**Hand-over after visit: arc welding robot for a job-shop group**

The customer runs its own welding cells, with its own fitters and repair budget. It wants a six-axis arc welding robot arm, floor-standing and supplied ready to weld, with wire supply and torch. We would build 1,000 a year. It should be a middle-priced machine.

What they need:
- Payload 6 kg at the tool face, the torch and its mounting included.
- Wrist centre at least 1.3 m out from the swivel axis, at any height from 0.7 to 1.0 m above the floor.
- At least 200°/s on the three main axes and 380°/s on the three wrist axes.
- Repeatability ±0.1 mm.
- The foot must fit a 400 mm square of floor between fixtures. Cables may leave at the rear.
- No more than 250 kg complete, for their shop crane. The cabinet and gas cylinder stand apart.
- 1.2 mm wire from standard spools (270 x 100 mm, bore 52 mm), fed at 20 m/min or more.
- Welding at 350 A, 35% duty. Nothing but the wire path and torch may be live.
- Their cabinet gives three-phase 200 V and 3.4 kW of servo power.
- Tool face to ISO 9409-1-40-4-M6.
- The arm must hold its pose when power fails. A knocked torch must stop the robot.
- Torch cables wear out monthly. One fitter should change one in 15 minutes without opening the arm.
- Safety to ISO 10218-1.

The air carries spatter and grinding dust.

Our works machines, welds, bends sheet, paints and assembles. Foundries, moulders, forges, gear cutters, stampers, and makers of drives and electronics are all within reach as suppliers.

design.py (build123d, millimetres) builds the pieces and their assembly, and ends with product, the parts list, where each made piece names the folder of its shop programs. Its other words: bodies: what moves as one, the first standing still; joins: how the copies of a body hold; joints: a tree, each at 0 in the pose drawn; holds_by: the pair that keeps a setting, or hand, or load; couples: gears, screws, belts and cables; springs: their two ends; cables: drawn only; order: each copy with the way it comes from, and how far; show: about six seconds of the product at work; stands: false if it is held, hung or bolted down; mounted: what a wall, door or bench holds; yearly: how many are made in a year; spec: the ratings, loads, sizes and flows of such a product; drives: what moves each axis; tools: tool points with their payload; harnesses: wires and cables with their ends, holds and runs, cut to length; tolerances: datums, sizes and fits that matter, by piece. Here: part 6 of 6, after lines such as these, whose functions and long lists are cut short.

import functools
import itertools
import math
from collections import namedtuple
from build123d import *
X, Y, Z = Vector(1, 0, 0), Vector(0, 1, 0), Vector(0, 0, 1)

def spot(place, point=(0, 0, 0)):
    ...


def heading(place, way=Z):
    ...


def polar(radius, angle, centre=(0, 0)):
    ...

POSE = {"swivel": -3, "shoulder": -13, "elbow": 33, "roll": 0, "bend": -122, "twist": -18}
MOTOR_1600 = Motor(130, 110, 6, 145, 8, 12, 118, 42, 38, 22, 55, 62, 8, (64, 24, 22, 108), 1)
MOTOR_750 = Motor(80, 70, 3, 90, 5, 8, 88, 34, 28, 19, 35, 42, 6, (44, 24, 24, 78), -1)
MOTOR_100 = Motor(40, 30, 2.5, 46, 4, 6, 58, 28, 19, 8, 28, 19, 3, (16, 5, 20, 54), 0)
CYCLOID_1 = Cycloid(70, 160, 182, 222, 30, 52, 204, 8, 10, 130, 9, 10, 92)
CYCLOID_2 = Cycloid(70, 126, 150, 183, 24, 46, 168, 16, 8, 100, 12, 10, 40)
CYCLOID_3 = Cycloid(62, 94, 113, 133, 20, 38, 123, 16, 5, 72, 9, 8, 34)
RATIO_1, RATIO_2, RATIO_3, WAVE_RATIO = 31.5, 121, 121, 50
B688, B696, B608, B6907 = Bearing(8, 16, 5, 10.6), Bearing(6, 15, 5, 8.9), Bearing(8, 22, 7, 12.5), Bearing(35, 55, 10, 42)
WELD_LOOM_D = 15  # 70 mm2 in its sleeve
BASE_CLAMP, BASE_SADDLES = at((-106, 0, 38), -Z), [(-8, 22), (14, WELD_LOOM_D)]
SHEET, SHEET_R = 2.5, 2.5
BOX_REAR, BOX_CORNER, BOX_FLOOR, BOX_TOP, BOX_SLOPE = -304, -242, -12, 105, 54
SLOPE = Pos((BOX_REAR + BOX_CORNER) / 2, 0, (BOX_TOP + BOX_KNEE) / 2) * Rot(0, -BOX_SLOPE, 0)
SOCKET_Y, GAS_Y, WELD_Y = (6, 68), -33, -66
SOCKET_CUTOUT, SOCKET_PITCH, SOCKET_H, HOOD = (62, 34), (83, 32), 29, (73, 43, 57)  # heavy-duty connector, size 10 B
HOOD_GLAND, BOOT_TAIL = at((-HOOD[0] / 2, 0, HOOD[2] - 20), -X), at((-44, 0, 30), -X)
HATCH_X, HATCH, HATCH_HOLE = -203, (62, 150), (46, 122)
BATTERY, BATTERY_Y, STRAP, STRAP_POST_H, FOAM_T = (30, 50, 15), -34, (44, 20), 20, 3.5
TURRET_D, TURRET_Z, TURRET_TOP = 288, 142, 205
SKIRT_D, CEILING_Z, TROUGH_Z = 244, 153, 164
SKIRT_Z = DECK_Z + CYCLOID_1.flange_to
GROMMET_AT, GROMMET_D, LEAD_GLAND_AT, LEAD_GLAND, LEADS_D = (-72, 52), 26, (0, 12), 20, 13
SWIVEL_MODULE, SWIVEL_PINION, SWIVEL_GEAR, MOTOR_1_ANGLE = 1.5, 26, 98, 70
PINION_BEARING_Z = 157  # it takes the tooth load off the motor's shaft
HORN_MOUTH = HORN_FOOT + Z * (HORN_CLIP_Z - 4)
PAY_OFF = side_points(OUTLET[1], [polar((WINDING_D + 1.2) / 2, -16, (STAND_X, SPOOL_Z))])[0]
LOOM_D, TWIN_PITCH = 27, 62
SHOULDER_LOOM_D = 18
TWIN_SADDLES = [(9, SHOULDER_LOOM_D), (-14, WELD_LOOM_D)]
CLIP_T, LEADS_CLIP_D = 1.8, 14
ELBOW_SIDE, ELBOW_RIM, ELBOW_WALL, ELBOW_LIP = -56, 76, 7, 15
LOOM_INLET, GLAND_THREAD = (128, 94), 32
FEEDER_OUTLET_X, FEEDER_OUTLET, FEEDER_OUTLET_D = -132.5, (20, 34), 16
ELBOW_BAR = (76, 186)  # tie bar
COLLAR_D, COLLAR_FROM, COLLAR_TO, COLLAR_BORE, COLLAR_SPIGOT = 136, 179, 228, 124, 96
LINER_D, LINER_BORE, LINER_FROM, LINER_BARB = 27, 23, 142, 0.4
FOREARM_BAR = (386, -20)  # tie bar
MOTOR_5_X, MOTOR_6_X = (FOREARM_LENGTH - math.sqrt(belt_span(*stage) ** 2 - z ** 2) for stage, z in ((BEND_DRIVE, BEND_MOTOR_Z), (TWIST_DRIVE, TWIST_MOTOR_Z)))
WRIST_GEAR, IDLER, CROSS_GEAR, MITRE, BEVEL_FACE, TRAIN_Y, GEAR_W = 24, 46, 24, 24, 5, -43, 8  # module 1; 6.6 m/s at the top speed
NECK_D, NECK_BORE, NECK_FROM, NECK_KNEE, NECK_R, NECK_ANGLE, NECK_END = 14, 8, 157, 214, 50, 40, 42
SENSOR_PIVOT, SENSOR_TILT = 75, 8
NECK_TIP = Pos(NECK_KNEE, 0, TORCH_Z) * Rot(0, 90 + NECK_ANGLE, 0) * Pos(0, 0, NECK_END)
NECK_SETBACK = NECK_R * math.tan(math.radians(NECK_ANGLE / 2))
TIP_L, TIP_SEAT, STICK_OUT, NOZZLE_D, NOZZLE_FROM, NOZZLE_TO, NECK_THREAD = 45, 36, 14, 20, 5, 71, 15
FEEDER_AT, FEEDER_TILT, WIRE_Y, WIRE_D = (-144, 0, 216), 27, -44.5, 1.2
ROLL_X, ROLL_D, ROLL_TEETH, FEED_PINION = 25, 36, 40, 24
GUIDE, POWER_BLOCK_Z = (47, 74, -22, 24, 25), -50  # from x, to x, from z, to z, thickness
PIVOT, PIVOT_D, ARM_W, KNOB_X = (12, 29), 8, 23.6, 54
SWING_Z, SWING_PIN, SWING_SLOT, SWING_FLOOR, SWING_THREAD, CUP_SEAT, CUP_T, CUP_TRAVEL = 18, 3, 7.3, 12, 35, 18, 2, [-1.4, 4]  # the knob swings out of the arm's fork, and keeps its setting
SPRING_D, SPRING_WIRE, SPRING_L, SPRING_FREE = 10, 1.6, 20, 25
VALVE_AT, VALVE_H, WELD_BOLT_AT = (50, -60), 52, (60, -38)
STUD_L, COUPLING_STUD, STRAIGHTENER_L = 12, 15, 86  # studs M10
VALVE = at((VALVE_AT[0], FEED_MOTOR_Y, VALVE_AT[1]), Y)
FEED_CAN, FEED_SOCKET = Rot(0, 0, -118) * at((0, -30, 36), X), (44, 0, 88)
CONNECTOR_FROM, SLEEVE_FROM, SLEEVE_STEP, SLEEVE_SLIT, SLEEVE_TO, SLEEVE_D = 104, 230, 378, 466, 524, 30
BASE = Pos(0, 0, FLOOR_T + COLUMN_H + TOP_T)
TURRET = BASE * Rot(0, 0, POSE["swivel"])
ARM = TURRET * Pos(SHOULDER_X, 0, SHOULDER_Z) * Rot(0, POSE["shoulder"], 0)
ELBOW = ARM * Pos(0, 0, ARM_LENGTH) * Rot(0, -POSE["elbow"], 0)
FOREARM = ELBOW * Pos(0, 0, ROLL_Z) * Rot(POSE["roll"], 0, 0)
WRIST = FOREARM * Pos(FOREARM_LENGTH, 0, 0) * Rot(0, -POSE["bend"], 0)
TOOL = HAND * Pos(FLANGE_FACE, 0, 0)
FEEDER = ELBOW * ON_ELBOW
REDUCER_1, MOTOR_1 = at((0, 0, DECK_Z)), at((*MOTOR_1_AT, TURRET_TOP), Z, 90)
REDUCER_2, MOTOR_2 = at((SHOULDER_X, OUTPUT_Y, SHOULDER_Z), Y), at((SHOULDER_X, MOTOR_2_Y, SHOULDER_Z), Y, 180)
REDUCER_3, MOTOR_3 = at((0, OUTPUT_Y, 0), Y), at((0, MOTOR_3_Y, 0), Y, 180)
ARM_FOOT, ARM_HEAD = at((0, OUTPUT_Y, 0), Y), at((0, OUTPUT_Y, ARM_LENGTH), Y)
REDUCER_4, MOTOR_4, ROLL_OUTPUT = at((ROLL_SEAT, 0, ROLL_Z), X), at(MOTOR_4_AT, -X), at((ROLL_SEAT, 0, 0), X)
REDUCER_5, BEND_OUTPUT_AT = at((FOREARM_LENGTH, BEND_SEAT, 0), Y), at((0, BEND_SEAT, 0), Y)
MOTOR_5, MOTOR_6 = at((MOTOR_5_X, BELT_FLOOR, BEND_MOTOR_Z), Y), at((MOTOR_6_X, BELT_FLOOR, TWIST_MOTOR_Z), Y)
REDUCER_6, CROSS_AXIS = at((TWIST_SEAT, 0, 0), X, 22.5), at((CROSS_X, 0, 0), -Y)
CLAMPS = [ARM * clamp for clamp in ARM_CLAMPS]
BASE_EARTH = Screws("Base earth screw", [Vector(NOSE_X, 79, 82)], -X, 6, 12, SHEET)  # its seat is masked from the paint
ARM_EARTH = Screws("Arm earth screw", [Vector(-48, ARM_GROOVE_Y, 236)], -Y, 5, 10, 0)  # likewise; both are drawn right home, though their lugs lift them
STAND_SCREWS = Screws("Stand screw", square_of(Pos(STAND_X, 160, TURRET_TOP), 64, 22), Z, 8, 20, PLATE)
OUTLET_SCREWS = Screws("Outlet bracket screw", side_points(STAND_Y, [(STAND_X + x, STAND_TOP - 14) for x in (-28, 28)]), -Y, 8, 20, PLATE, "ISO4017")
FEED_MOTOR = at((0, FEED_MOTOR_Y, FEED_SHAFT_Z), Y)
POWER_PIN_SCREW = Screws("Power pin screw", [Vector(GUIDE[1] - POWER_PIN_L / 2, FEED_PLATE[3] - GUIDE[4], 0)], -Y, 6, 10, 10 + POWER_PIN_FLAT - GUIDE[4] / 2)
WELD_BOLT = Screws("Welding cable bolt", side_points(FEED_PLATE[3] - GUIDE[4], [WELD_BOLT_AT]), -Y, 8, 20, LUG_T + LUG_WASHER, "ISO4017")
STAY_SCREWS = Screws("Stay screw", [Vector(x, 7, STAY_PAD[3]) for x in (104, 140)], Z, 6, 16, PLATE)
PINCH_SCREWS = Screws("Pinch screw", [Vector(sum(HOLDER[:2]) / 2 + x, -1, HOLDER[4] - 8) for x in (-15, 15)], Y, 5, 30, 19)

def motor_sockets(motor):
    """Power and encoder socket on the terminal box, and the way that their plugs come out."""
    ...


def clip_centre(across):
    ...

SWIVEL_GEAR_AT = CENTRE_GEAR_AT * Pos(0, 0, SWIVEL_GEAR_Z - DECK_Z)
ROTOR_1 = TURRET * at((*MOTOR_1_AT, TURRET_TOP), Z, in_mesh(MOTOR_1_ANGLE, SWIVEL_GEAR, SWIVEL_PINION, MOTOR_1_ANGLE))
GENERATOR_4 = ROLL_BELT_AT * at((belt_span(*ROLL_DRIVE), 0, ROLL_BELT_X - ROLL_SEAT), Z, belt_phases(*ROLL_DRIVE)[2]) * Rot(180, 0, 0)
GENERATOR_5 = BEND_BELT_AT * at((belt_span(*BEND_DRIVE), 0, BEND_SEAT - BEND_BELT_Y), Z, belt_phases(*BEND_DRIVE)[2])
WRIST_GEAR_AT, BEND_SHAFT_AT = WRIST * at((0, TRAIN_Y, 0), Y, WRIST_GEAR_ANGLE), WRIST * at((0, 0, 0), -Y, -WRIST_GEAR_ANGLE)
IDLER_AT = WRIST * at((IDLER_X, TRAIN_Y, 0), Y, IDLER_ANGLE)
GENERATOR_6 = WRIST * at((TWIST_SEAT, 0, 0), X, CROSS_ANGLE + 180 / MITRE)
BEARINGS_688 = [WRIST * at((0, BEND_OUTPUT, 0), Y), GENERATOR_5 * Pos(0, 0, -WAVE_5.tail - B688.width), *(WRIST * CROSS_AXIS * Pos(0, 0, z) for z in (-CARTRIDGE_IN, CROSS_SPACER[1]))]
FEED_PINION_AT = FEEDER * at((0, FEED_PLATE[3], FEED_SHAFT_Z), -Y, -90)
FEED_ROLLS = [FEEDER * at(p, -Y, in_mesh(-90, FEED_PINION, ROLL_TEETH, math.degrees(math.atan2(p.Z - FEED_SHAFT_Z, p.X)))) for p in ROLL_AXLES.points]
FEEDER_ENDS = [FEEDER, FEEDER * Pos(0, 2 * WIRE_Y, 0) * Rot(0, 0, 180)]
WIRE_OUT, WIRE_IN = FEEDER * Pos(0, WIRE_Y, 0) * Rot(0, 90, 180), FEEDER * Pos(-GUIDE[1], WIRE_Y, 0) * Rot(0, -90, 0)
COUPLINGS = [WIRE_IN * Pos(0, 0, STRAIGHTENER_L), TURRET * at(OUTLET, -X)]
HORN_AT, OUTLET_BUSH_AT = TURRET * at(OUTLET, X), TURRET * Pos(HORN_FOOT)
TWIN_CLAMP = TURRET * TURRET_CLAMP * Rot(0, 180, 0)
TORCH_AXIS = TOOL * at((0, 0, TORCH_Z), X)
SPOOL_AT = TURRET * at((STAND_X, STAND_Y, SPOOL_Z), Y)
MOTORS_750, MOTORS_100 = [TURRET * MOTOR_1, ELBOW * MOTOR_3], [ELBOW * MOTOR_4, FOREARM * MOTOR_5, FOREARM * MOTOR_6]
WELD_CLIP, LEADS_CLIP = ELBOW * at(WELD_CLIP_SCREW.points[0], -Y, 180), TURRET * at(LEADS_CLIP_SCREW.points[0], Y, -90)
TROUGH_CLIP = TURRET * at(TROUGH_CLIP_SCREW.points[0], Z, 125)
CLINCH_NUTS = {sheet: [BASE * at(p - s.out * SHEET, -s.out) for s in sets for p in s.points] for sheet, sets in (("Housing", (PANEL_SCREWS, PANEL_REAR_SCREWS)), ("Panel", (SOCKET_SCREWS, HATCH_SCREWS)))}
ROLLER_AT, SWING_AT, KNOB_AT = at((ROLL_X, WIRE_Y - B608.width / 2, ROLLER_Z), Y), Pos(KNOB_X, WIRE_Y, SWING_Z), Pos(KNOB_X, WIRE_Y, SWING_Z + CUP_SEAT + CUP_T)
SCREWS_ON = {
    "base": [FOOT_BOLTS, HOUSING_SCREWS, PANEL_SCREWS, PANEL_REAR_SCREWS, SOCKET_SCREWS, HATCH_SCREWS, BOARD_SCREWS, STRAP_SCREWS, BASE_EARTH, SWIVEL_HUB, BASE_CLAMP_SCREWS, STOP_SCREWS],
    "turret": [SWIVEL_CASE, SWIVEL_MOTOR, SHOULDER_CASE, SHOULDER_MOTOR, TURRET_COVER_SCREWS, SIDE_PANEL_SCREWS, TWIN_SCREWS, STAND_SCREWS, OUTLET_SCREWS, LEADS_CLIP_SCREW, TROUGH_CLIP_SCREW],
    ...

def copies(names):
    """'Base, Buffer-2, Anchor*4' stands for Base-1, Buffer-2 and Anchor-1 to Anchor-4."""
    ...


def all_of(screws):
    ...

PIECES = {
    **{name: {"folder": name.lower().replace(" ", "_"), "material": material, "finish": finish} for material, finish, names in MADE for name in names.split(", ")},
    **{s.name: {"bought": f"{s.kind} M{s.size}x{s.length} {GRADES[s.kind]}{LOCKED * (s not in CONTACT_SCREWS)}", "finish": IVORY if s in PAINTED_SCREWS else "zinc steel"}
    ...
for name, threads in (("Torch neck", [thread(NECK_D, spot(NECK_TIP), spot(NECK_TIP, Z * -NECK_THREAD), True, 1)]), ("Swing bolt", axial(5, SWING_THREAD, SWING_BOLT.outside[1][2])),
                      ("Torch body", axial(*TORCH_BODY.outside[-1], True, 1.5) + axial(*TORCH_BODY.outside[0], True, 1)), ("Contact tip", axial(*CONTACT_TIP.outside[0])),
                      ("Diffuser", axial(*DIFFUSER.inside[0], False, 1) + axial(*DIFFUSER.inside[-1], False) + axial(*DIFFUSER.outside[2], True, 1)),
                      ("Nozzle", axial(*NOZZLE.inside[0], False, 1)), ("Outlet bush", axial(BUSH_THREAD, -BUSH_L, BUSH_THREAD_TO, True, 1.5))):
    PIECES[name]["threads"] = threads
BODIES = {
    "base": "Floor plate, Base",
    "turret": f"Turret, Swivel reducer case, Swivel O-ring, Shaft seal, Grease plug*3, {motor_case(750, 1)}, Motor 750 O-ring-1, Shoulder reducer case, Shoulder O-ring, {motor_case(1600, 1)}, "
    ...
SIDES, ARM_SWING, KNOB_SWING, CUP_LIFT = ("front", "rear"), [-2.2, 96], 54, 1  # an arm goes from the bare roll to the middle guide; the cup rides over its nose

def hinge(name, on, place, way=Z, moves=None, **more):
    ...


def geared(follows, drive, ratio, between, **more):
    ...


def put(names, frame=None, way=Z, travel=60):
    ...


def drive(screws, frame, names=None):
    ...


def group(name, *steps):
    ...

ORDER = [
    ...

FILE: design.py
    group("torch", put("Torch body"), put("Torch key", TORCH_AXIS, X, 20), put("Neck pin", TOOL, X, 15), put("Collision sensor, Sensor sleeve", TOOL, -X, 160), put("@neck", TOOL, X),
          *(put(name, TOOL * NECK_TIP, Z, 100) for name in ("Diffuser", "Contact tip", "Nozzle bush", "Nozzle"))),
    put("@torch", TOOL, X, 130), drive(PINCH_SCREWS, TOOL), put("Torch handle, Handle boot", TOOL, -X, 30), put("Power pin, Torch connector, Cable sleeve", WIRE_OUT, Z, 25), drive(POWER_PIN_SCREW, FEEDER),
    group("stay", put("Stay foot"), put("Cable stay", ELBOW)), put("@stay", ELBOW, -Y, 100), drive(STAY_SCREWS, ELBOW), put("Stay band", WIRE_OUT, Z, 100),
    group("stand", put("Spool stand"), put("Spool spindle, Spool hub", TURRET, Y), put("Spindle nut", TURRET, -Y),
          put("Outlet bracket", TURRET, Y), drive(OUTLET_SCREWS, TURRET), put("Outlet bracket nut*2", TURRET, Y, 20),
          put("Outlet bush", TURRET), put("Panel nut-3", TURRET, -Z, 25), put("Conduit horn", TURRET), put("Horn clip", OUTLET_BUSH_AT, -X, 20)),
    put("@stand", TURRET, Y, 100), drive(STAND_SCREWS, TURRET), put("Wire spool", TURRET, Y, 130), put("Spool nut", TURRET, Y),
    put("Conduit coupling-1, Conduit sleeve", WIRE_IN), put("Conduit coupling-2", COUPLINGS[1]), put("Plug hood*2, Terminal boot", BASE * SLOPE),
]
JOINS = [
    ("Floor plate, Column", "weld"), ("Column, Top plate", "weld"), ("Stay foot, Cable stay", "weld"),  # MAG fillet welds; the column's go all round, with legs of 10 at its foot and 7 at its head
    *((f"{name}, Battery hatch", "press") for name in copies("Standoff*4, Strap standoff*2")), ("Battery pad, Battery strap", "glue"),
    *((f"{sheet} clinch nut-{k + 1}, Connector {sheet.lower()}", "press") for sheet, nuts in CLINCH_NUTS.items() for k in range(len(nuts))),
    *((f"{a}-{k}, {b}", how) for k in (1, 2) for a, b, how in (("Stop pin", "Lower arm", "press"), ("Buffer", f"Stop pin-{k}", "glue"), ("Stop pad", "Swivel stop", "glue"),
                                                               ("Foot dowel", "Top plate", "press"), ("Bearing 696 outer", "Idler", "press"))),
    ("Dowel-1, Collar", "press"), ("Dowel-2, Torch plate", "press"), ("Dowel-3, Torch plate", "press"), ("Pinion bearing inner, Swivel pinion", "press"),
    ("Shaft seal, Turret", "press"), ("Liner, Collar", "press"), ("End cap-1, Cartridge", "press"), ("End cap-2, Tool flange", "press"), ("Flange pin, Torch plate", "press"),
    ("Chafing bush-1, Base", "press"), ("Chafing bush-2, Cable tube", "press"),
    ("Bearing 688 outer-1, Wrist body", "press"), ("Bearing 688 outer-2, Bend pulley", "press"),
    ("Bearing 688 outer-3, Cartridge", "press"), ("Bearing 688 outer-4, Cartridge", "glue"),
    *((f"{a}-{k}, {b}-{k}", "press") for k in (1, 2) for a, b in (("Roll bush", "Feed roll"), ("Roller pin", "Pressure arm"), ("Roller pin", "Pressure roller inner"))),
    ("Swing pin-1, Power block", "press"), ("Swing pin-2, Wire guide", "press"), ("Neck pin, Torch body", "press"), ("Neck plug, Torch neck", "solder"),  # silver solder
    ("Feed pinion, Pinion hub", "glue"), ("Torch spigot, Torch plate", "press"), *((f"Dowel-{k}, Torch holder", "press") for k in (4, 5, 6)),
    ("Feed pinion pin, Feed motor shaft", "press"), ("Torch holder, Collision sensor", "clamp"), ("Conduit sleeve, Conduit coupling", "press"), ("Stay band, Cable sleeve", "clamp"),
]


def through(body, frame, point, way):
    return [body, list(spot(frame, point)), list(heading(frame, Vector(way).normalized()))]


# ======== Wiring
# The controller's cabinet holds the amplifiers, the 24 V supply and the two-channel stop circuit, which cuts the drives, drops the brakes and ends the arc.
#   200 V three-phase, amplifiers 1 to 6: motors 1 and 3 (4 A, 12 A for under a second, AWG18), motor 2 (9.4 A and 25 A, on two contacts and two AWG18 a phase), motors 4 to 6 (1.1 A, AWG22), through the power socket
#   24 V, brake outputs: six brakes (0.3 to 0.8 A, AWG24 and AWG20); 42 V, welder interface: feed motor (3.6 A, AWG20); through the power socket
#   5 V, encoder inputs: six motor encoders and the feeder's (0.1 A each; each screen has a contact at both ends); 24 V: the torch's collision switch and the gas valve (0.2 A); through the signal socket
#   3.6 V, battery board: turn counters of the six encoders (0.4 mA in all, AWG26)
#   Welding current, power source: 350 A at 35% duty (207 A rms) on 70 mm2 silicone welding cable, which gives off 13 W a metre, from the welding terminal to the power block, and on through the torch cable
#   Protective earth, power socket: a core to each motor frame, which earths its link, and one each to the base and to the lower arm, which carry no motor
# All moving cores are fine-stranded torsion types, greased in their sleeves. Plugs outside the castings are sealed.
# The arm's loom lies against the welding cable in the swivel axis, so its gas hose is of nylon, which bears 100 C.
def where(frame, point=(0, 0, 0)):
    return [round(v, 2) for v in spot(frame, point)]


def end(copy, by, frame, point, out, row=None, **more):
    return {"on": copy, "by": by, "at": where(frame, point), "out": list(heading(frame, out)), **({"row": list(heading(frame, row))} if row else {}), **more}


def hold(frame, point, along, **how):
    return {"at": where(frame, point), "along": list(heading(frame, Vector(along).normalized())), **how}


def saddle(clamp, bore, along, **how):
    return hold(clamp, (0, bore[0], bore[1] / 2 + 0.5), along, **how)


def lead(frame, *points):
    return [where(frame, p) for p in points]


def cellar_loop(radius, z, hand=1):
    return lead(BASE, *((*polar(radius, hand * angle), z) for angle in range(-100, 81, 45)))


def covered(cover, *via):
    return {"via": list(via), "cover": cover}


Servo = namedtuple("Servo", "copy place motor plug encoder_plug wire amps brake_wire brake_amps contacts", defaults=[1])
SERVOS = [Servo("Motor 750 frame-1", MOTORS_750[0], MOTOR_750, "Deutsch 6", "M8 8", "AWG18", 4, "AWG20", 0.4),
          Servo("Motor 1600 frame-1", TURRET * MOTOR_2, MOTOR_1600, "Deutsch 12", "M12 8", "AWG18", 9.4, "AWG20", 0.8, 2),
          Servo("Motor 750 frame-2", MOTORS_750[1], MOTOR_750, "Mini-Fit 2x3", "Micro-Fit 2x4", "AWG18", 4, "AWG24", 0.4),
          *(Servo(f"Motor 100 frame-{k + 1}", place, MOTOR_100, "Micro-Fit 2x3", "Micro-Fit 2x4", "AWG22", 1.1, "AWG24", 0.3) for k, place in enumerate(MOTORS_100))]
PANEL, INSERT = BASE * SLOPE, "heavy-duty 43"  # 42 contacts and the earth contact
power_pins, signal_pins = itertools.count(1), itertools.count(1)
ends = {name: end("Connector panel-1", INSERT, PANEL, (0, y, -10), -Z, X, drawn=f"Socket-{k + 1}", amps=10, keyed="coding pins") for k, (name, y) in enumerate(zip(("power", "signal"), SOCKET_Y))}
ends |= {"battery": {"board": "Battery board-1", "ref": "J3"},
         "feeder": end("Feed motor-1", "M17 7", FEEDER * FEED_MOTOR * FEED_CAN, FEED_SOCKET, X, Z, fitted_in_place=True),
         "valve": end("Gas valve-1", "M8 3", FEEDER * VALVE, (0, 0, VALVE_H), Z, X, fitted_in_place=True),
         "torch": end("Torch connector-1", "M8 4", WIRE_OUT, (31, 0, CONNECTOR_FROM + 50), X, Z, fitted_in_place=True),
         "union": end("Gas union-1", "fitting", PANEL, (0, GAS_Y, -18), -Z), "gas": end("Gas valve-1", "fitting", FEEDER * VALVE, (14, 0, 11), X),
         "base earth": end("Base earth screw-1", "ring M6", BASE, BASE_EARTH.points[0] - X * SHEET, -Y, -X), "arm earth": end("Arm earth screw-1", "ring M5", ARM, ARM_EARTH.points[0], -Z, -Y)}
wires = []
for n, servo in enumerate(SERVOS, 1):
    (power, encoder), out = motor_sockets(servo.motor)
    fitting = {"fitted_in_place": True, "after": "@turret cover"} if n < 3 else {}  # these leads pass the turret cover's gland first
    ends[f"m{n}"] = end(servo.copy, servo.plug, servo.place, power, out, Z, keyed="lead length and axis number", **fitting)
    ends[f"e{n}"] = end(servo.copy, servo.encoder_plug, servo.place, encoder, out, Z, keyed="lead length and axis number", **fitting)
    cores = [(net, servo.wire, colour, servo.amps / servo.contacts) for net, colour in (("U", "red"), ("V", "white"), ("W", "black")) for _ in range(servo.contacts)]
    cores += [("PE", servo.wire if servo.contacts == 1 else "AWG16", "green-yellow", 0), *((net, servo.brake_wire, "yellow", servo.brake_amps) for net in ("BRAKE+", "BRAKE-"))]
    wires += [[f"M{n} {net}", f"power.{next(power_pins)}", f"m{n}.{pin}", f"{size} PTFE flex 600 V {colour}", amps] for pin, (net, size, colour, amps) in enumerate(cores, 1)]
    wires += [[net, f"battery.{2 * n - 1 + k}", f"e{n}.{6 + k}", f"AWG26 PTFE flex {colour}", 0.001] for k, (net, colour) in enumerate((("VBACKUP", "red"), ("GND", "black")))]
wires += [[net, f"power.{next(power_pins)}", to, f"{size} PTFE flex {colour}", amps] for net, to, size, colour, amps in (
    ("FEED+", "feeder.6", "AWG20", "red", 3.6), ("FEED-", "feeder.7", "AWG20", "black", 3.6), ("PE", "arm earth.1", "AWG16", "green-yellow", 0), ("PE", "base earth.1", "AWG16", "green-yellow", 0))]
ENCODER_CORES = (("5V", "red", 0.1), ("0V", "black", 0.1), ("A", "blue", 0.1), ("B", "violet", 0.1), ("SCREEN", "screen", 0))
ENCODER_CABLES = [{"kind": "2x2x0.14 screened robot cable", "from": "signal", "to": to,
                   "cores": [[f"{to} {net}", str(next(signal_pins)), str(pin), colour, amps] for pin, (net, colour, amps) in enumerate(ENCODER_CORES, 1)]}
                  for to in ("e1", "e2", "e3", "e4", "e5", "e6", "feeder")]
wires += [[net, f"signal.{next(signal_pins)}", to, f"AWG24 PTFE flex {colour}", amps] for net, to, colour, amps in (
    ("COLLISION1", "torch.1", "black", 0.02), ("COLLISION2", "torch.2", "black", 0.02), ("GAS+", "valve.1", "orange", 0.2), ("GAS-", "valve.2", "black", 0.2))]
WELD_LINE = (0, 0, SHEET + WELD_LOOM_D / 2 + 0.5)
HARNESSES = [
    {"name": "Arm", "after": "Throat plug-1", "ends": ends, "wires": wires, "cables": [*ENCODER_CABLES, {"kind": "nylon hose 6x4", "d": 6, "from": "union", "to": "gas"}],
     "holds": {"box": hold(BASE, (-176, 22, 24), X), "base": saddle(BASE * BASE_CLAMP, BASE_SADDLES[0], X, by="Base clamp-1", after="Base clamp-1"),
               "lead gland": hold(TURRET, (*LEAD_GLAND_AT, TURRET_TOP + 17), Z, by="Lead gland-1", after="@turret cover"), "turret": hold(TURRET, (*LEAD_GLAND_AT, 250), Z),
               "motor 2": hold(LEADS_CLIP, clip_centre(LEADS_CLIP_D), X, by="Leads clip-1", after="Leads clip-1"),
               "twin": saddle(TWIN_CLAMP, TWIN_SADDLES[0], -X, by="Twin clamp-1", after="Twin clamp-1"),
               "arm foot": hold(CLAMPS[0], Z * (-SHOULDER_LOOM_D / 2 - 0.5), -X, by="Shoulder loom clamp-1", after="Shoulder loom clamp-1"),
               "arm head": hold(CLAMPS[1], Z * (-LOOM_D / 2 - 0.5), X, by="Elbow loom clamp-1", after="Elbow loom clamp-1"),
               "gland": hold(ELBOW, (LOOM_INLET[0], ELBOW_SIDE - 8, LOOM_INLET[1]), Y, by="Loom gland-1"), "elbow": hold(ELBOW, (92, -8, 84), (-1, 0.4, 0)),
               "elbow bar": hold(ELBOW, (ELBOW_BAR[0] - 15, 0, ELBOW_BAR[1] - 10.5), X, tie="Elbow housing-1"),
               "forearm bar": hold(FOREARM, (FOREARM_BAR[0] + 15, 0, FOREARM_BAR[1] + 10.5), X, tie="Forearm-1"),
               "grommet": hold(ELBOW, (-130, *FEEDER_OUTLET), -X, by="Elbow grommet-1"), "feeder back": hold(FEEDER, (-24, 80, -62), (1, 0, 0.5))},
     "runs": [["power", 120, "box"], ["signal", 130, "box"], ["battery", 130, "box"], ["base earth", 85, "box"], ["union", 125, "box"], covered("braid", "box", 74, "base"),
              covered("sleeve", "base", 850, *cellar_loop(104, 7, -1), *lead(BASE, (-48, -76, 7), (-62, -34, 7), (-40, -2, 14), (-7, 11, 70), (-2, 12, 160)), "lead gland"), covered("sleeve", "lead gland", 28, "turret"),
              covered("sleeve", "turret", 38, "m1"), covered("sleeve", "turret", 180, *lead(TURRET, (-14, -8, 322), (-24, -44, 292)), "e1"), covered("conduit 10", "turret", 128, "motor 2"),
              covered("sleeve", "motor 2", 110, "m2"), covered("sleeve", "motor 2", 140, "e2"),
              covered("sleeve", "base", 880, *cellar_loop(88, 11), *lead(BASE, (-10, 46, 11), (7, -2, 70), (8, -4, 150)), *lead(TURRET, (22, -60, 190), (58, -104, 190), (94, -120, 198)), "twin"),
              covered("sleeve", "twin", 325, *lead(ARM, (-20, -250, 10)), "arm foot"), covered("sleeve", "arm foot", 382, *lead(ARM, (-33, -136, 240), (-29, -136, 420)), "arm head"),
              ["arm foot", 95, "arm earth"], covered("conduit 20", "arm head", 320, *lead(ELBOW, (90, -170, 40)), "gland"), covered("braid", "gland", 74, "elbow"),
              ["elbow", 85, "m3"], ["elbow", 110, "e3"], ["elbow", 74, "m4"], ["elbow", 76, "e4"],
              covered("braid", "elbow", 155, *lead(ELBOW, (40, -8, 110), (32, -4, 155)), "elbow bar"),
              covered("braid", "elbow bar", 425, *lead(FOREARM, (LINER_FROM, 0, 0), (COLLAR_TO, 0, 0), (280, 24, -20), (312, 24, 26), (344, -26, 22)), "forearm bar"),
              *(["forearm bar", length, *lead(FOREARM, (436, -16, -24), (x + 12, y + 8, -36)), name]
                for name, length, x, y in (("m5", 140, MOTOR_5_X, -68), ("e5", 135, MOTOR_5_X, -52), ("m6", 170, MOTOR_6_X, -68), ("e6", 165, MOTOR_6_X, -52))),
              covered("braid", "elbow", 240, *lead(ELBOW, (20, 7, 56), (-70, 10, 46)), "grommet"), covered("sleeve", "grommet", 175, *lead(ELBOW, (-176, 50, 70)), "feeder back"),
              covered("sleeve", "feeder back", 225, *lead(FEEDER, (36, 68, 10), (30, 38, 70)), "feeder"), covered("sleeve", "feeder back", 90, "valve"),
              ["feeder back", 185, *lead(FEEDER, (80, 56, -44)), "gas"], covered("sleeve", "feeder back", 295, *lead(FEEDER, (70, 40, 20), (130, -20, 80)), "torch")]},
    {"name": "Welding", "after": "Throat plug-1",
     "ends": {"terminal": end("Welding terminal-1", "ring M8", PANEL, (0, WELD_Y, -18), X, -Z), "block": end("Welding cable bolt-1", "ring M8", FEEDER, WELD_BOLT.points[0], X, -Y)},
     "holds": {"base": saddle(BASE * BASE_CLAMP, BASE_SADDLES[1], X, by="Base clamp-1", after="Base clamp-1"), "twin": saddle(TWIN_CLAMP, TWIN_SADDLES[1], -X, by="Twin clamp-1", after="Twin clamp-1"),
               **{name: hold(CLAMPS[k], WELD_LINE, way, by=f"Welding loom clamp-{k + 1}", after=f"Welding loom clamp-{k + 1}") for k, (name, way) in enumerate((("arm foot", -X), ("arm head", X)))},
               "elbow": hold(WELD_CLIP, clip_centre(WELD_LOOM_D), X, by="Welding clip-1", after="Welding clip-1"),
               "trough": hold(TROUGH_CLIP, clip_centre(WELD_LOOM_D), -X, by="Welding clip-2", after="Welding clip-2")},
     "runs": [covered("sleeve", "terminal", 186, "base", 860, *cellar_loop(106, 9), *lead(BASE, (-40, 56, 9), (-36, 14, 16), (-10, -6, 70), (-10, -6, 150)),
                      *lead(TURRET, (-18, -52, 188)), "trough", 196, *lead(TURRET, (50, -124, 174), (110, -122, 184)), "twin",
                      375, *lead(ARM, (-6, -284, 8)), "arm foot", 362, *lead(ARM, (-40, -160, 260), (-30, -160, 400)), "arm head", 450, *lead(ELBOW, (60, -190, 130)), "elbow", 85, "block")],
     "wires": [["WELD+", "terminal.1", "block.1", "70 mm2 silicone flex black", 207]]},
    {"name": "Torch gas", "holds": {}, "runs": [["valve", 220, *lead(FEEDER, (62, 4, 20), (100, -16, 72)), "torch"]], "cables": [{"kind": "PU hose 6x4", "d": 6, "from": "valve", "to": "torch"}],
     "ends": {"valve": end("Gas valve-1", "fitting", FEEDER * VALVE, (0, -11, 11), -Y), "torch": end("Torch connector-1", "fitting", WIRE_OUT, (19, 0, CONNECTOR_FROM + 11), X)}},
    {"name": "Battery", "after": "Battery pack-1",
     "ends": {"pack": end("Battery pack-1", "lead", BASE, (HATCH_X, BATTERY_Y + 15, BOX_TOP - BATTERY[2]), -Z, X), "board": {"board": "Battery board-1", "ref": "J1"}},
     "holds": {}, "runs": [["pack", 40, "board"]], "wires": [["VPACK", "pack.1", "board.1", "AWG26 red", 0.001], ["GND", "pack.2", "board.2", "AWG26 black", 0.001]]},
    {"name": "Collision switch", "holds": {}, "runs": [["handle", 110, *lead(TORCH_AXIS, (0, 66, -8)), "sensor"]],
     "ends": {"handle": end("Torch handle-1", "lead", TORCH_AXIS, (0, 23, -42), Y), "sensor": end("Sensor sleeve-1", "M8 3", TORCH_AXIS, (0, 14, 26), Y, Z)},
     "cables": [{"kind": "2x0.14 cable", "from": "handle", "to": "sensor", "cores": [[f"COLLISION{pin}", str(pin), str(pin), colour, 0.02] for pin, colour in ((1, "brown"), (2, "blue"))]}]},
    *({"name": name, "holds": {}, "runs": [["robot", length, "floor"]], "cables": [{"kind": kind, "d": across, "from": "robot", "to": "floor"}],
       "ends": {"robot": robot, "floor": {"by": "open", "at": [-720, y, across / 2 + 1], "out": [1, 0, 0]}}} for name, kind, across, length, y, robot in (
        *((name, "black robot cable", 17, 710, y, end(f"Socket-{k + 1}", INSERT, PANEL * Pos(0, y, SOCKET_H) * HOOD_GLAND, (0, 0, 30), Z, drawn=f"Plug hood-{k + 1}", keyed="coding pins"))
          for k, (name, y) in enumerate(zip(("Drive cable", "Control cable"), SOCKET_Y))),
        ("Gas supply", "orange PU hose 8x5", 8, 835, GAS_Y, end("Gas union-1", "fitting", PANEL, (0, GAS_Y, 26), Z)),
        ("Welding supply", "black flex cable", 15, 695, WELD_Y, end("Terminal boot-1", "mould", PANEL * Pos(0, WELD_Y) * BOOT_TAIL, (0, 0, 34), Z)))),
]


def bored(place, z, across, **more):
    return {"at": list(spot(place, Z * z)), "d": across, "size": "H7", **more}


product = {
    "name": "Six-axis arc welding robot arm on a pedestal",
    "yearly": 1000,
    "pieces": PIECES,
    "bodies": {body: copies(", ".join([names, *map(all_of, SCREWS_ON.get(body, []))])) for body, names in BODIES.items()},
    "joins": [[*copies(pair), how] for pair, how in JOINS],
    "joints": [
        hinge("swivel", "base", BASE * REDUCER_1, Z, "turret"), hinge("shoulder", "turret", TURRET * REDUCER_2, Z, "lower arm"), hinge("elbow", "lower arm", ELBOW * REDUCER_3, -Z, "elbow housing"),
        hinge("roll", "elbow housing", ELBOW * REDUCER_4, Z, "forearm"), hinge("bend", "forearm", FOREARM * REDUCER_5, -Z, "wrist"),
        hinge("twist", "wrist", WRIST * REDUCER_6, Z, "torch", after={"bend": -POSE["bend"]}),  # the torch goes right round once the wrist is off the forearm
        {"name": "breakaway", "type": "ball", "on": "torch", "moves": "breakaway", "at": list(spot(TORCH_AXIS, Z * SENSOR_PIVOT)), "axis": list(heading(TORCH_AXIS)),
         "range": {way: [-SENSOR_TILT, SENSOR_TILT] for way in ("tilt", "lean", "turn")}, "holds_by": copies("Collision sensor, Sensor sleeve")},
        hinge("swivel input", "turret", SWIVEL_GEAR_AT), hinge("swivel rotor", "turret", ROTOR_1), hinge("shoulder rotor", "turret", TURRET * MOTOR_2), hinge("elbow rotor", "elbow housing", ELBOW * MOTOR_3),
        hinge("roll input", "elbow housing", GENERATOR_4), hinge("roll rotor", "elbow housing", ELBOW * MOTOR_4, -Z), hinge("bend input", "forearm", GENERATOR_5), hinge("bend rotor", "forearm", FOREARM * MOTOR_5),
        hinge("twist input", "wrist", GENERATOR_6), hinge("cross shaft", "wrist", BEARINGS_688[2]), hinge("idler", "wrist", IDLER_AT, -Z), hinge("bend shaft", "wrist", WRIST_GEAR_AT, -Z),
        hinge("twist rotor", "forearm", FOREARM * MOTOR_6, -Z),
        hinge("feed shaft", "elbow housing", FEED_PINION_AT), hinge("front roll", "elbow housing", FEED_ROLLS[0]), hinge("rear roll", "elbow housing", FEED_ROLLS[1]),
        *(hinge(f"{side} arm", "elbow housing", frame * Pos(PIVOT[0], WIRE_Y, PIVOT[1]), -Y, range=ARM_SWING, after={f"{side} cup": CUP_LIFT, f"{side} knob": KNOB_SWING},
                holds_by=[f"Wave washer-{2 * n}", f"Pressure arm-{n}"]) for n, side, frame in zip((1, 2), SIDES, FEEDER_ENDS)),
        *(hinge(f"{side} knob", "elbow housing", frame * SWING_AT, Y, range=[0, KNOB_SWING], after={f"{side} cup": CUP_LIFT}, holds_by="hand") for side, frame in zip(SIDES, FEEDER_ENDS)),
        *({**hinge(f"{side} cup", f"{side} knob", frame * KNOB_AT, range=CUP_TRAVEL, after={f"{side} arm": ARM_SWING[0]}), "type": "slide"} for side, frame in zip(SIDES, FEEDER_ENDS)),
        *(hinge(f"{side} roller", f"{side} arm", frame * ROLLER_AT) for side, frame in zip(SIDES, FEEDER_ENDS)),
        hinge("outlet", "turret", OUTLET_BUSH_AT),  # the conduit leads it round
        hinge("spool", "turret", SPOOL_AT, holds_by=copies("Spool spindle, Spool hub"))],
    "springs": [{"copy": f"Pressure spring-{k + 1}", "from": [f"{SIDES[k]} knob", where(frame * KNOB_AT, Z * SPRING_L)], "to": [f"{SIDES[k]} cup", where(frame * KNOB_AT)]} for k, frame in enumerate(FEEDER_ENDS)],
    "couples": [
        geared("swivel input", "swivel", -RATIO_1, "Swivel reducer input, Swivel reducer carrier", unit=True), geared("swivel rotor", "swivel input", -SWIVEL_GEAR / SWIVEL_PINION, "Swivel pinion, Swivel gear"),
        geared("shoulder rotor", "shoulder", RATIO_2, "Shoulder input gear, Shoulder reducer carrier", unit=True), geared("elbow rotor", "elbow", RATIO_3, "Elbow input gear, Elbow reducer carrier", unit=True),
        geared("roll input", "roll", -WAVE_RATIO, "Roll wave generator, Roll reducer output", unit=True),
        {"follows": "roll rotor", "drive": "roll input", "between": copies("Motor pulley-1, Roll pulley"), "belt": "Roll belt-1"},
        geared("bend input", "bend", WAVE_RATIO, "Bend wave generator, Bend reducer output", unit=True),
        {"follows": "bend rotor", "drive": "bend input", "between": copies("Bend motor pulley, Bend pulley"), "belt": "Bend belt-1"},
        geared("twist input", "twist", -WAVE_RATIO, "Twist wave generator, Twist reducer output", unit=True), geared("cross shaft", "twist input", -1, "Bevel pinion, Bevel gear"),
        geared("idler", "cross shaft", -CROSS_GEAR / IDLER, "Idler, Cross shaft"), geared("bend shaft", "idler", -IDLER / WRIST_GEAR, "Wrist gear, Idler"),
        {"follows": "twist rotor", "drive": "bend shaft", "between": copies("Motor pulley-2, Twist pulley"), "belt": "Twist belt-1"},  # it also turns once for each turn of the bend
        *(geared(roll, "feed shaft", -FEED_PINION / ROLL_TEETH, f"Feed roll-{k}, Feed pinion") for k, roll in ((1, "front roll"), (2, "rear roll")))],
    "drives": [
        {"joint": "swivel", "by": copies("Motor 750 stator-1, Motor 750 rotor-1"), "rated": 235, "peak": 700, "speed": 225, "brake": True},
        {"joint": "shoulder", "by": copies("Motor 1600 stator, Motor 1600 rotor"), "rated": 495, "peak": 1300, "speed": 225, "brake": True},
        {"joint": "elbow", "by": copies("Motor 750 stator-2, Motor 750 rotor-2"), "rated": 230, "peak": 600, "speed": 225, "brake": True},
        {"joint": "roll", "by": copies("Motor 100 stator-1, Motor 100 rotor-1"), "rated": 16.6, "peak": 45, "speed": 425, "brake": True},
        {"joint": "bend", "by": copies("Motor 100 stator-2, Motor 100 rotor-2"), "rated": 16, "peak": 34, "speed": 425, "brake": True},
        {"joint": "twist", "by": copies("Motor 100 stator-3, Motor 100 rotor-3"), "rated": 5.4, "peak": 18, "speed": 629, "brake": True, "with": "bend"},
        {"joint": "feed shaft", "by": copies("Feed motor, Feed motor shaft"), "rated": 2.5, "peak": 4, "speed": 2100}],
    "tools": [{"on": "Tool flange-1", "at": list(spot(TOOL)), "payload_kg": 6}],
    "harnesses": HARNESSES,

    # The feeder pulls the wire off the spool through the red conduit, and pushes it through the torch cable's liner to the contact tip.
    # The torch cable's copper braid and gas way end in the torch body. It hangs free, as does the conduit: their middle points hold nothing
    "cables": [
        {"d": 11, "finish": "#d8283a plastic", "through": [through("outlet", COUPLINGS[1], (0, 0, 54), Z), through("turret", TURRET, (-215, 380, 350), (-1, -0.5, -0.7)), through("elbow housing", COUPLINGS[0], (0, 0, 112), -Z)]},
        {"d": WIRE_D, "finish": "copper", "through": [through("turret", TURRET, p, HORN_MOUTH - PAY_OFF) for p in (PAY_OFF, HORN_MOUTH)]},
        {"d": WIRE_D, "finish": "copper", "through": [through("elbow housing", FEEDER, (x, WIRE_Y, 0), X) for x in (-GUIDE[1] - STRAIGHTENER_L, SLEEVE_SLIT)]},
        {"d": 4, "finish": "steel", "through": [*(through("breakaway", TORCH_AXIS, (0, 0, z), Z) for z in (-84, NECK_KNEE - NECK_SETBACK)),
                                                *(through("breakaway", TOOL * NECK_TIP, (0, 0, z), Z) for z in (NECK_SETBACK - NECK_END, TIP_SEAT - 8.5))]},
        {"d": WIRE_D, "finish": "copper", "through": [through("breakaway", TOOL * NECK_TIP, (0, 0, z), Z) for z in (TIP_SEAT - 8, TIP_SEAT - 8 + TIP_L + STICK_OUT)]},
        {"d": 17, "finish": "black rubber", "through": [through("elbow housing", WIRE_OUT, (0, 0, SLEEVE_SLIT), Z), through("elbow housing", ELBOW, (368, -36, 398), (1, 0.12, -1.1)),
                                                        through("breakaway", TORCH_AXIS, (0, 0, -84), Z)]}],
    "order": ORDER,
    "show": [
        {"move": {"swivel": 12, "shoulder": 48, "elbow": -22, "roll": 10, "bend": 72}, "seconds": 1.6},
        {"move": {"swivel": -34, "shoulder": 52, "elbow": -16, "roll": 30, "bend": 66, "twist": -50, "feed shaft": 2400, "spool": 120}, "seconds": 2.4, "steady": True},
        {"move": {"swivel": -50, "shoulder": 25, "elbow": -5, "roll": -40, "bend": 125, "twist": 60}, "seconds": 1},
        {"move": {"swivel": 0, "shoulder": 0, "elbow": 0, "roll": 0, "bend": 0, "twist": 0}, "seconds": 1.2}],
    "tolerances": {
        "Base": {"features": [bored(REDUCER_1, 2, CYCLOID_1.output)]}, "Lower arm": {"features": [bored(ARM_FOOT, 2, CYCLOID_2.output)]},
        "Elbow housing": {"features": [bored(REDUCER_3, CYCLOID_3.flange_to + 10, CYCLOID_3.body)]},
        "Turret": {"datums": [[SKIRT_D / 2 - 5, 0, SKIRT_Z], [CYCLOID_1.body / 2, 0, SKIRT_Z + 10]],
                   "features": [bored(REDUCER_1, CYCLOID_1.flange_to + 10, CYCLOID_1.body), bored(REDUCER_2, CYCLOID_2.flange_to + 10, CYCLOID_2.body), bored(MOTOR_2, -10, MOTOR_1600.pilot),
                                bored(MOTOR_1, PINION_BEARING_Z + 5 - TURRET_TOP, B6907.outside, position=0.04)]},  # it sets the swivel gears' centres
        "together": [["Torch plate", "Torch bracket"], ["Torch bracket", "Torch holder"]]},  # their dowel holes are reamed as a pair
    "stands": False,
    "mounted": copies("Floor plate, Anchor*4"),
    "spec": {"grams": 223000, "volts": 200, "watts": 3400,
             "flows": [{"of": "argon", "bar": 0.1, "in": where(TORCH_AXIS, (0, 0, 2)), "out": where(TOOL * NECK_TIP, (6, 0, NOZZLE_TO - 3)), "bore": 2}]},
}
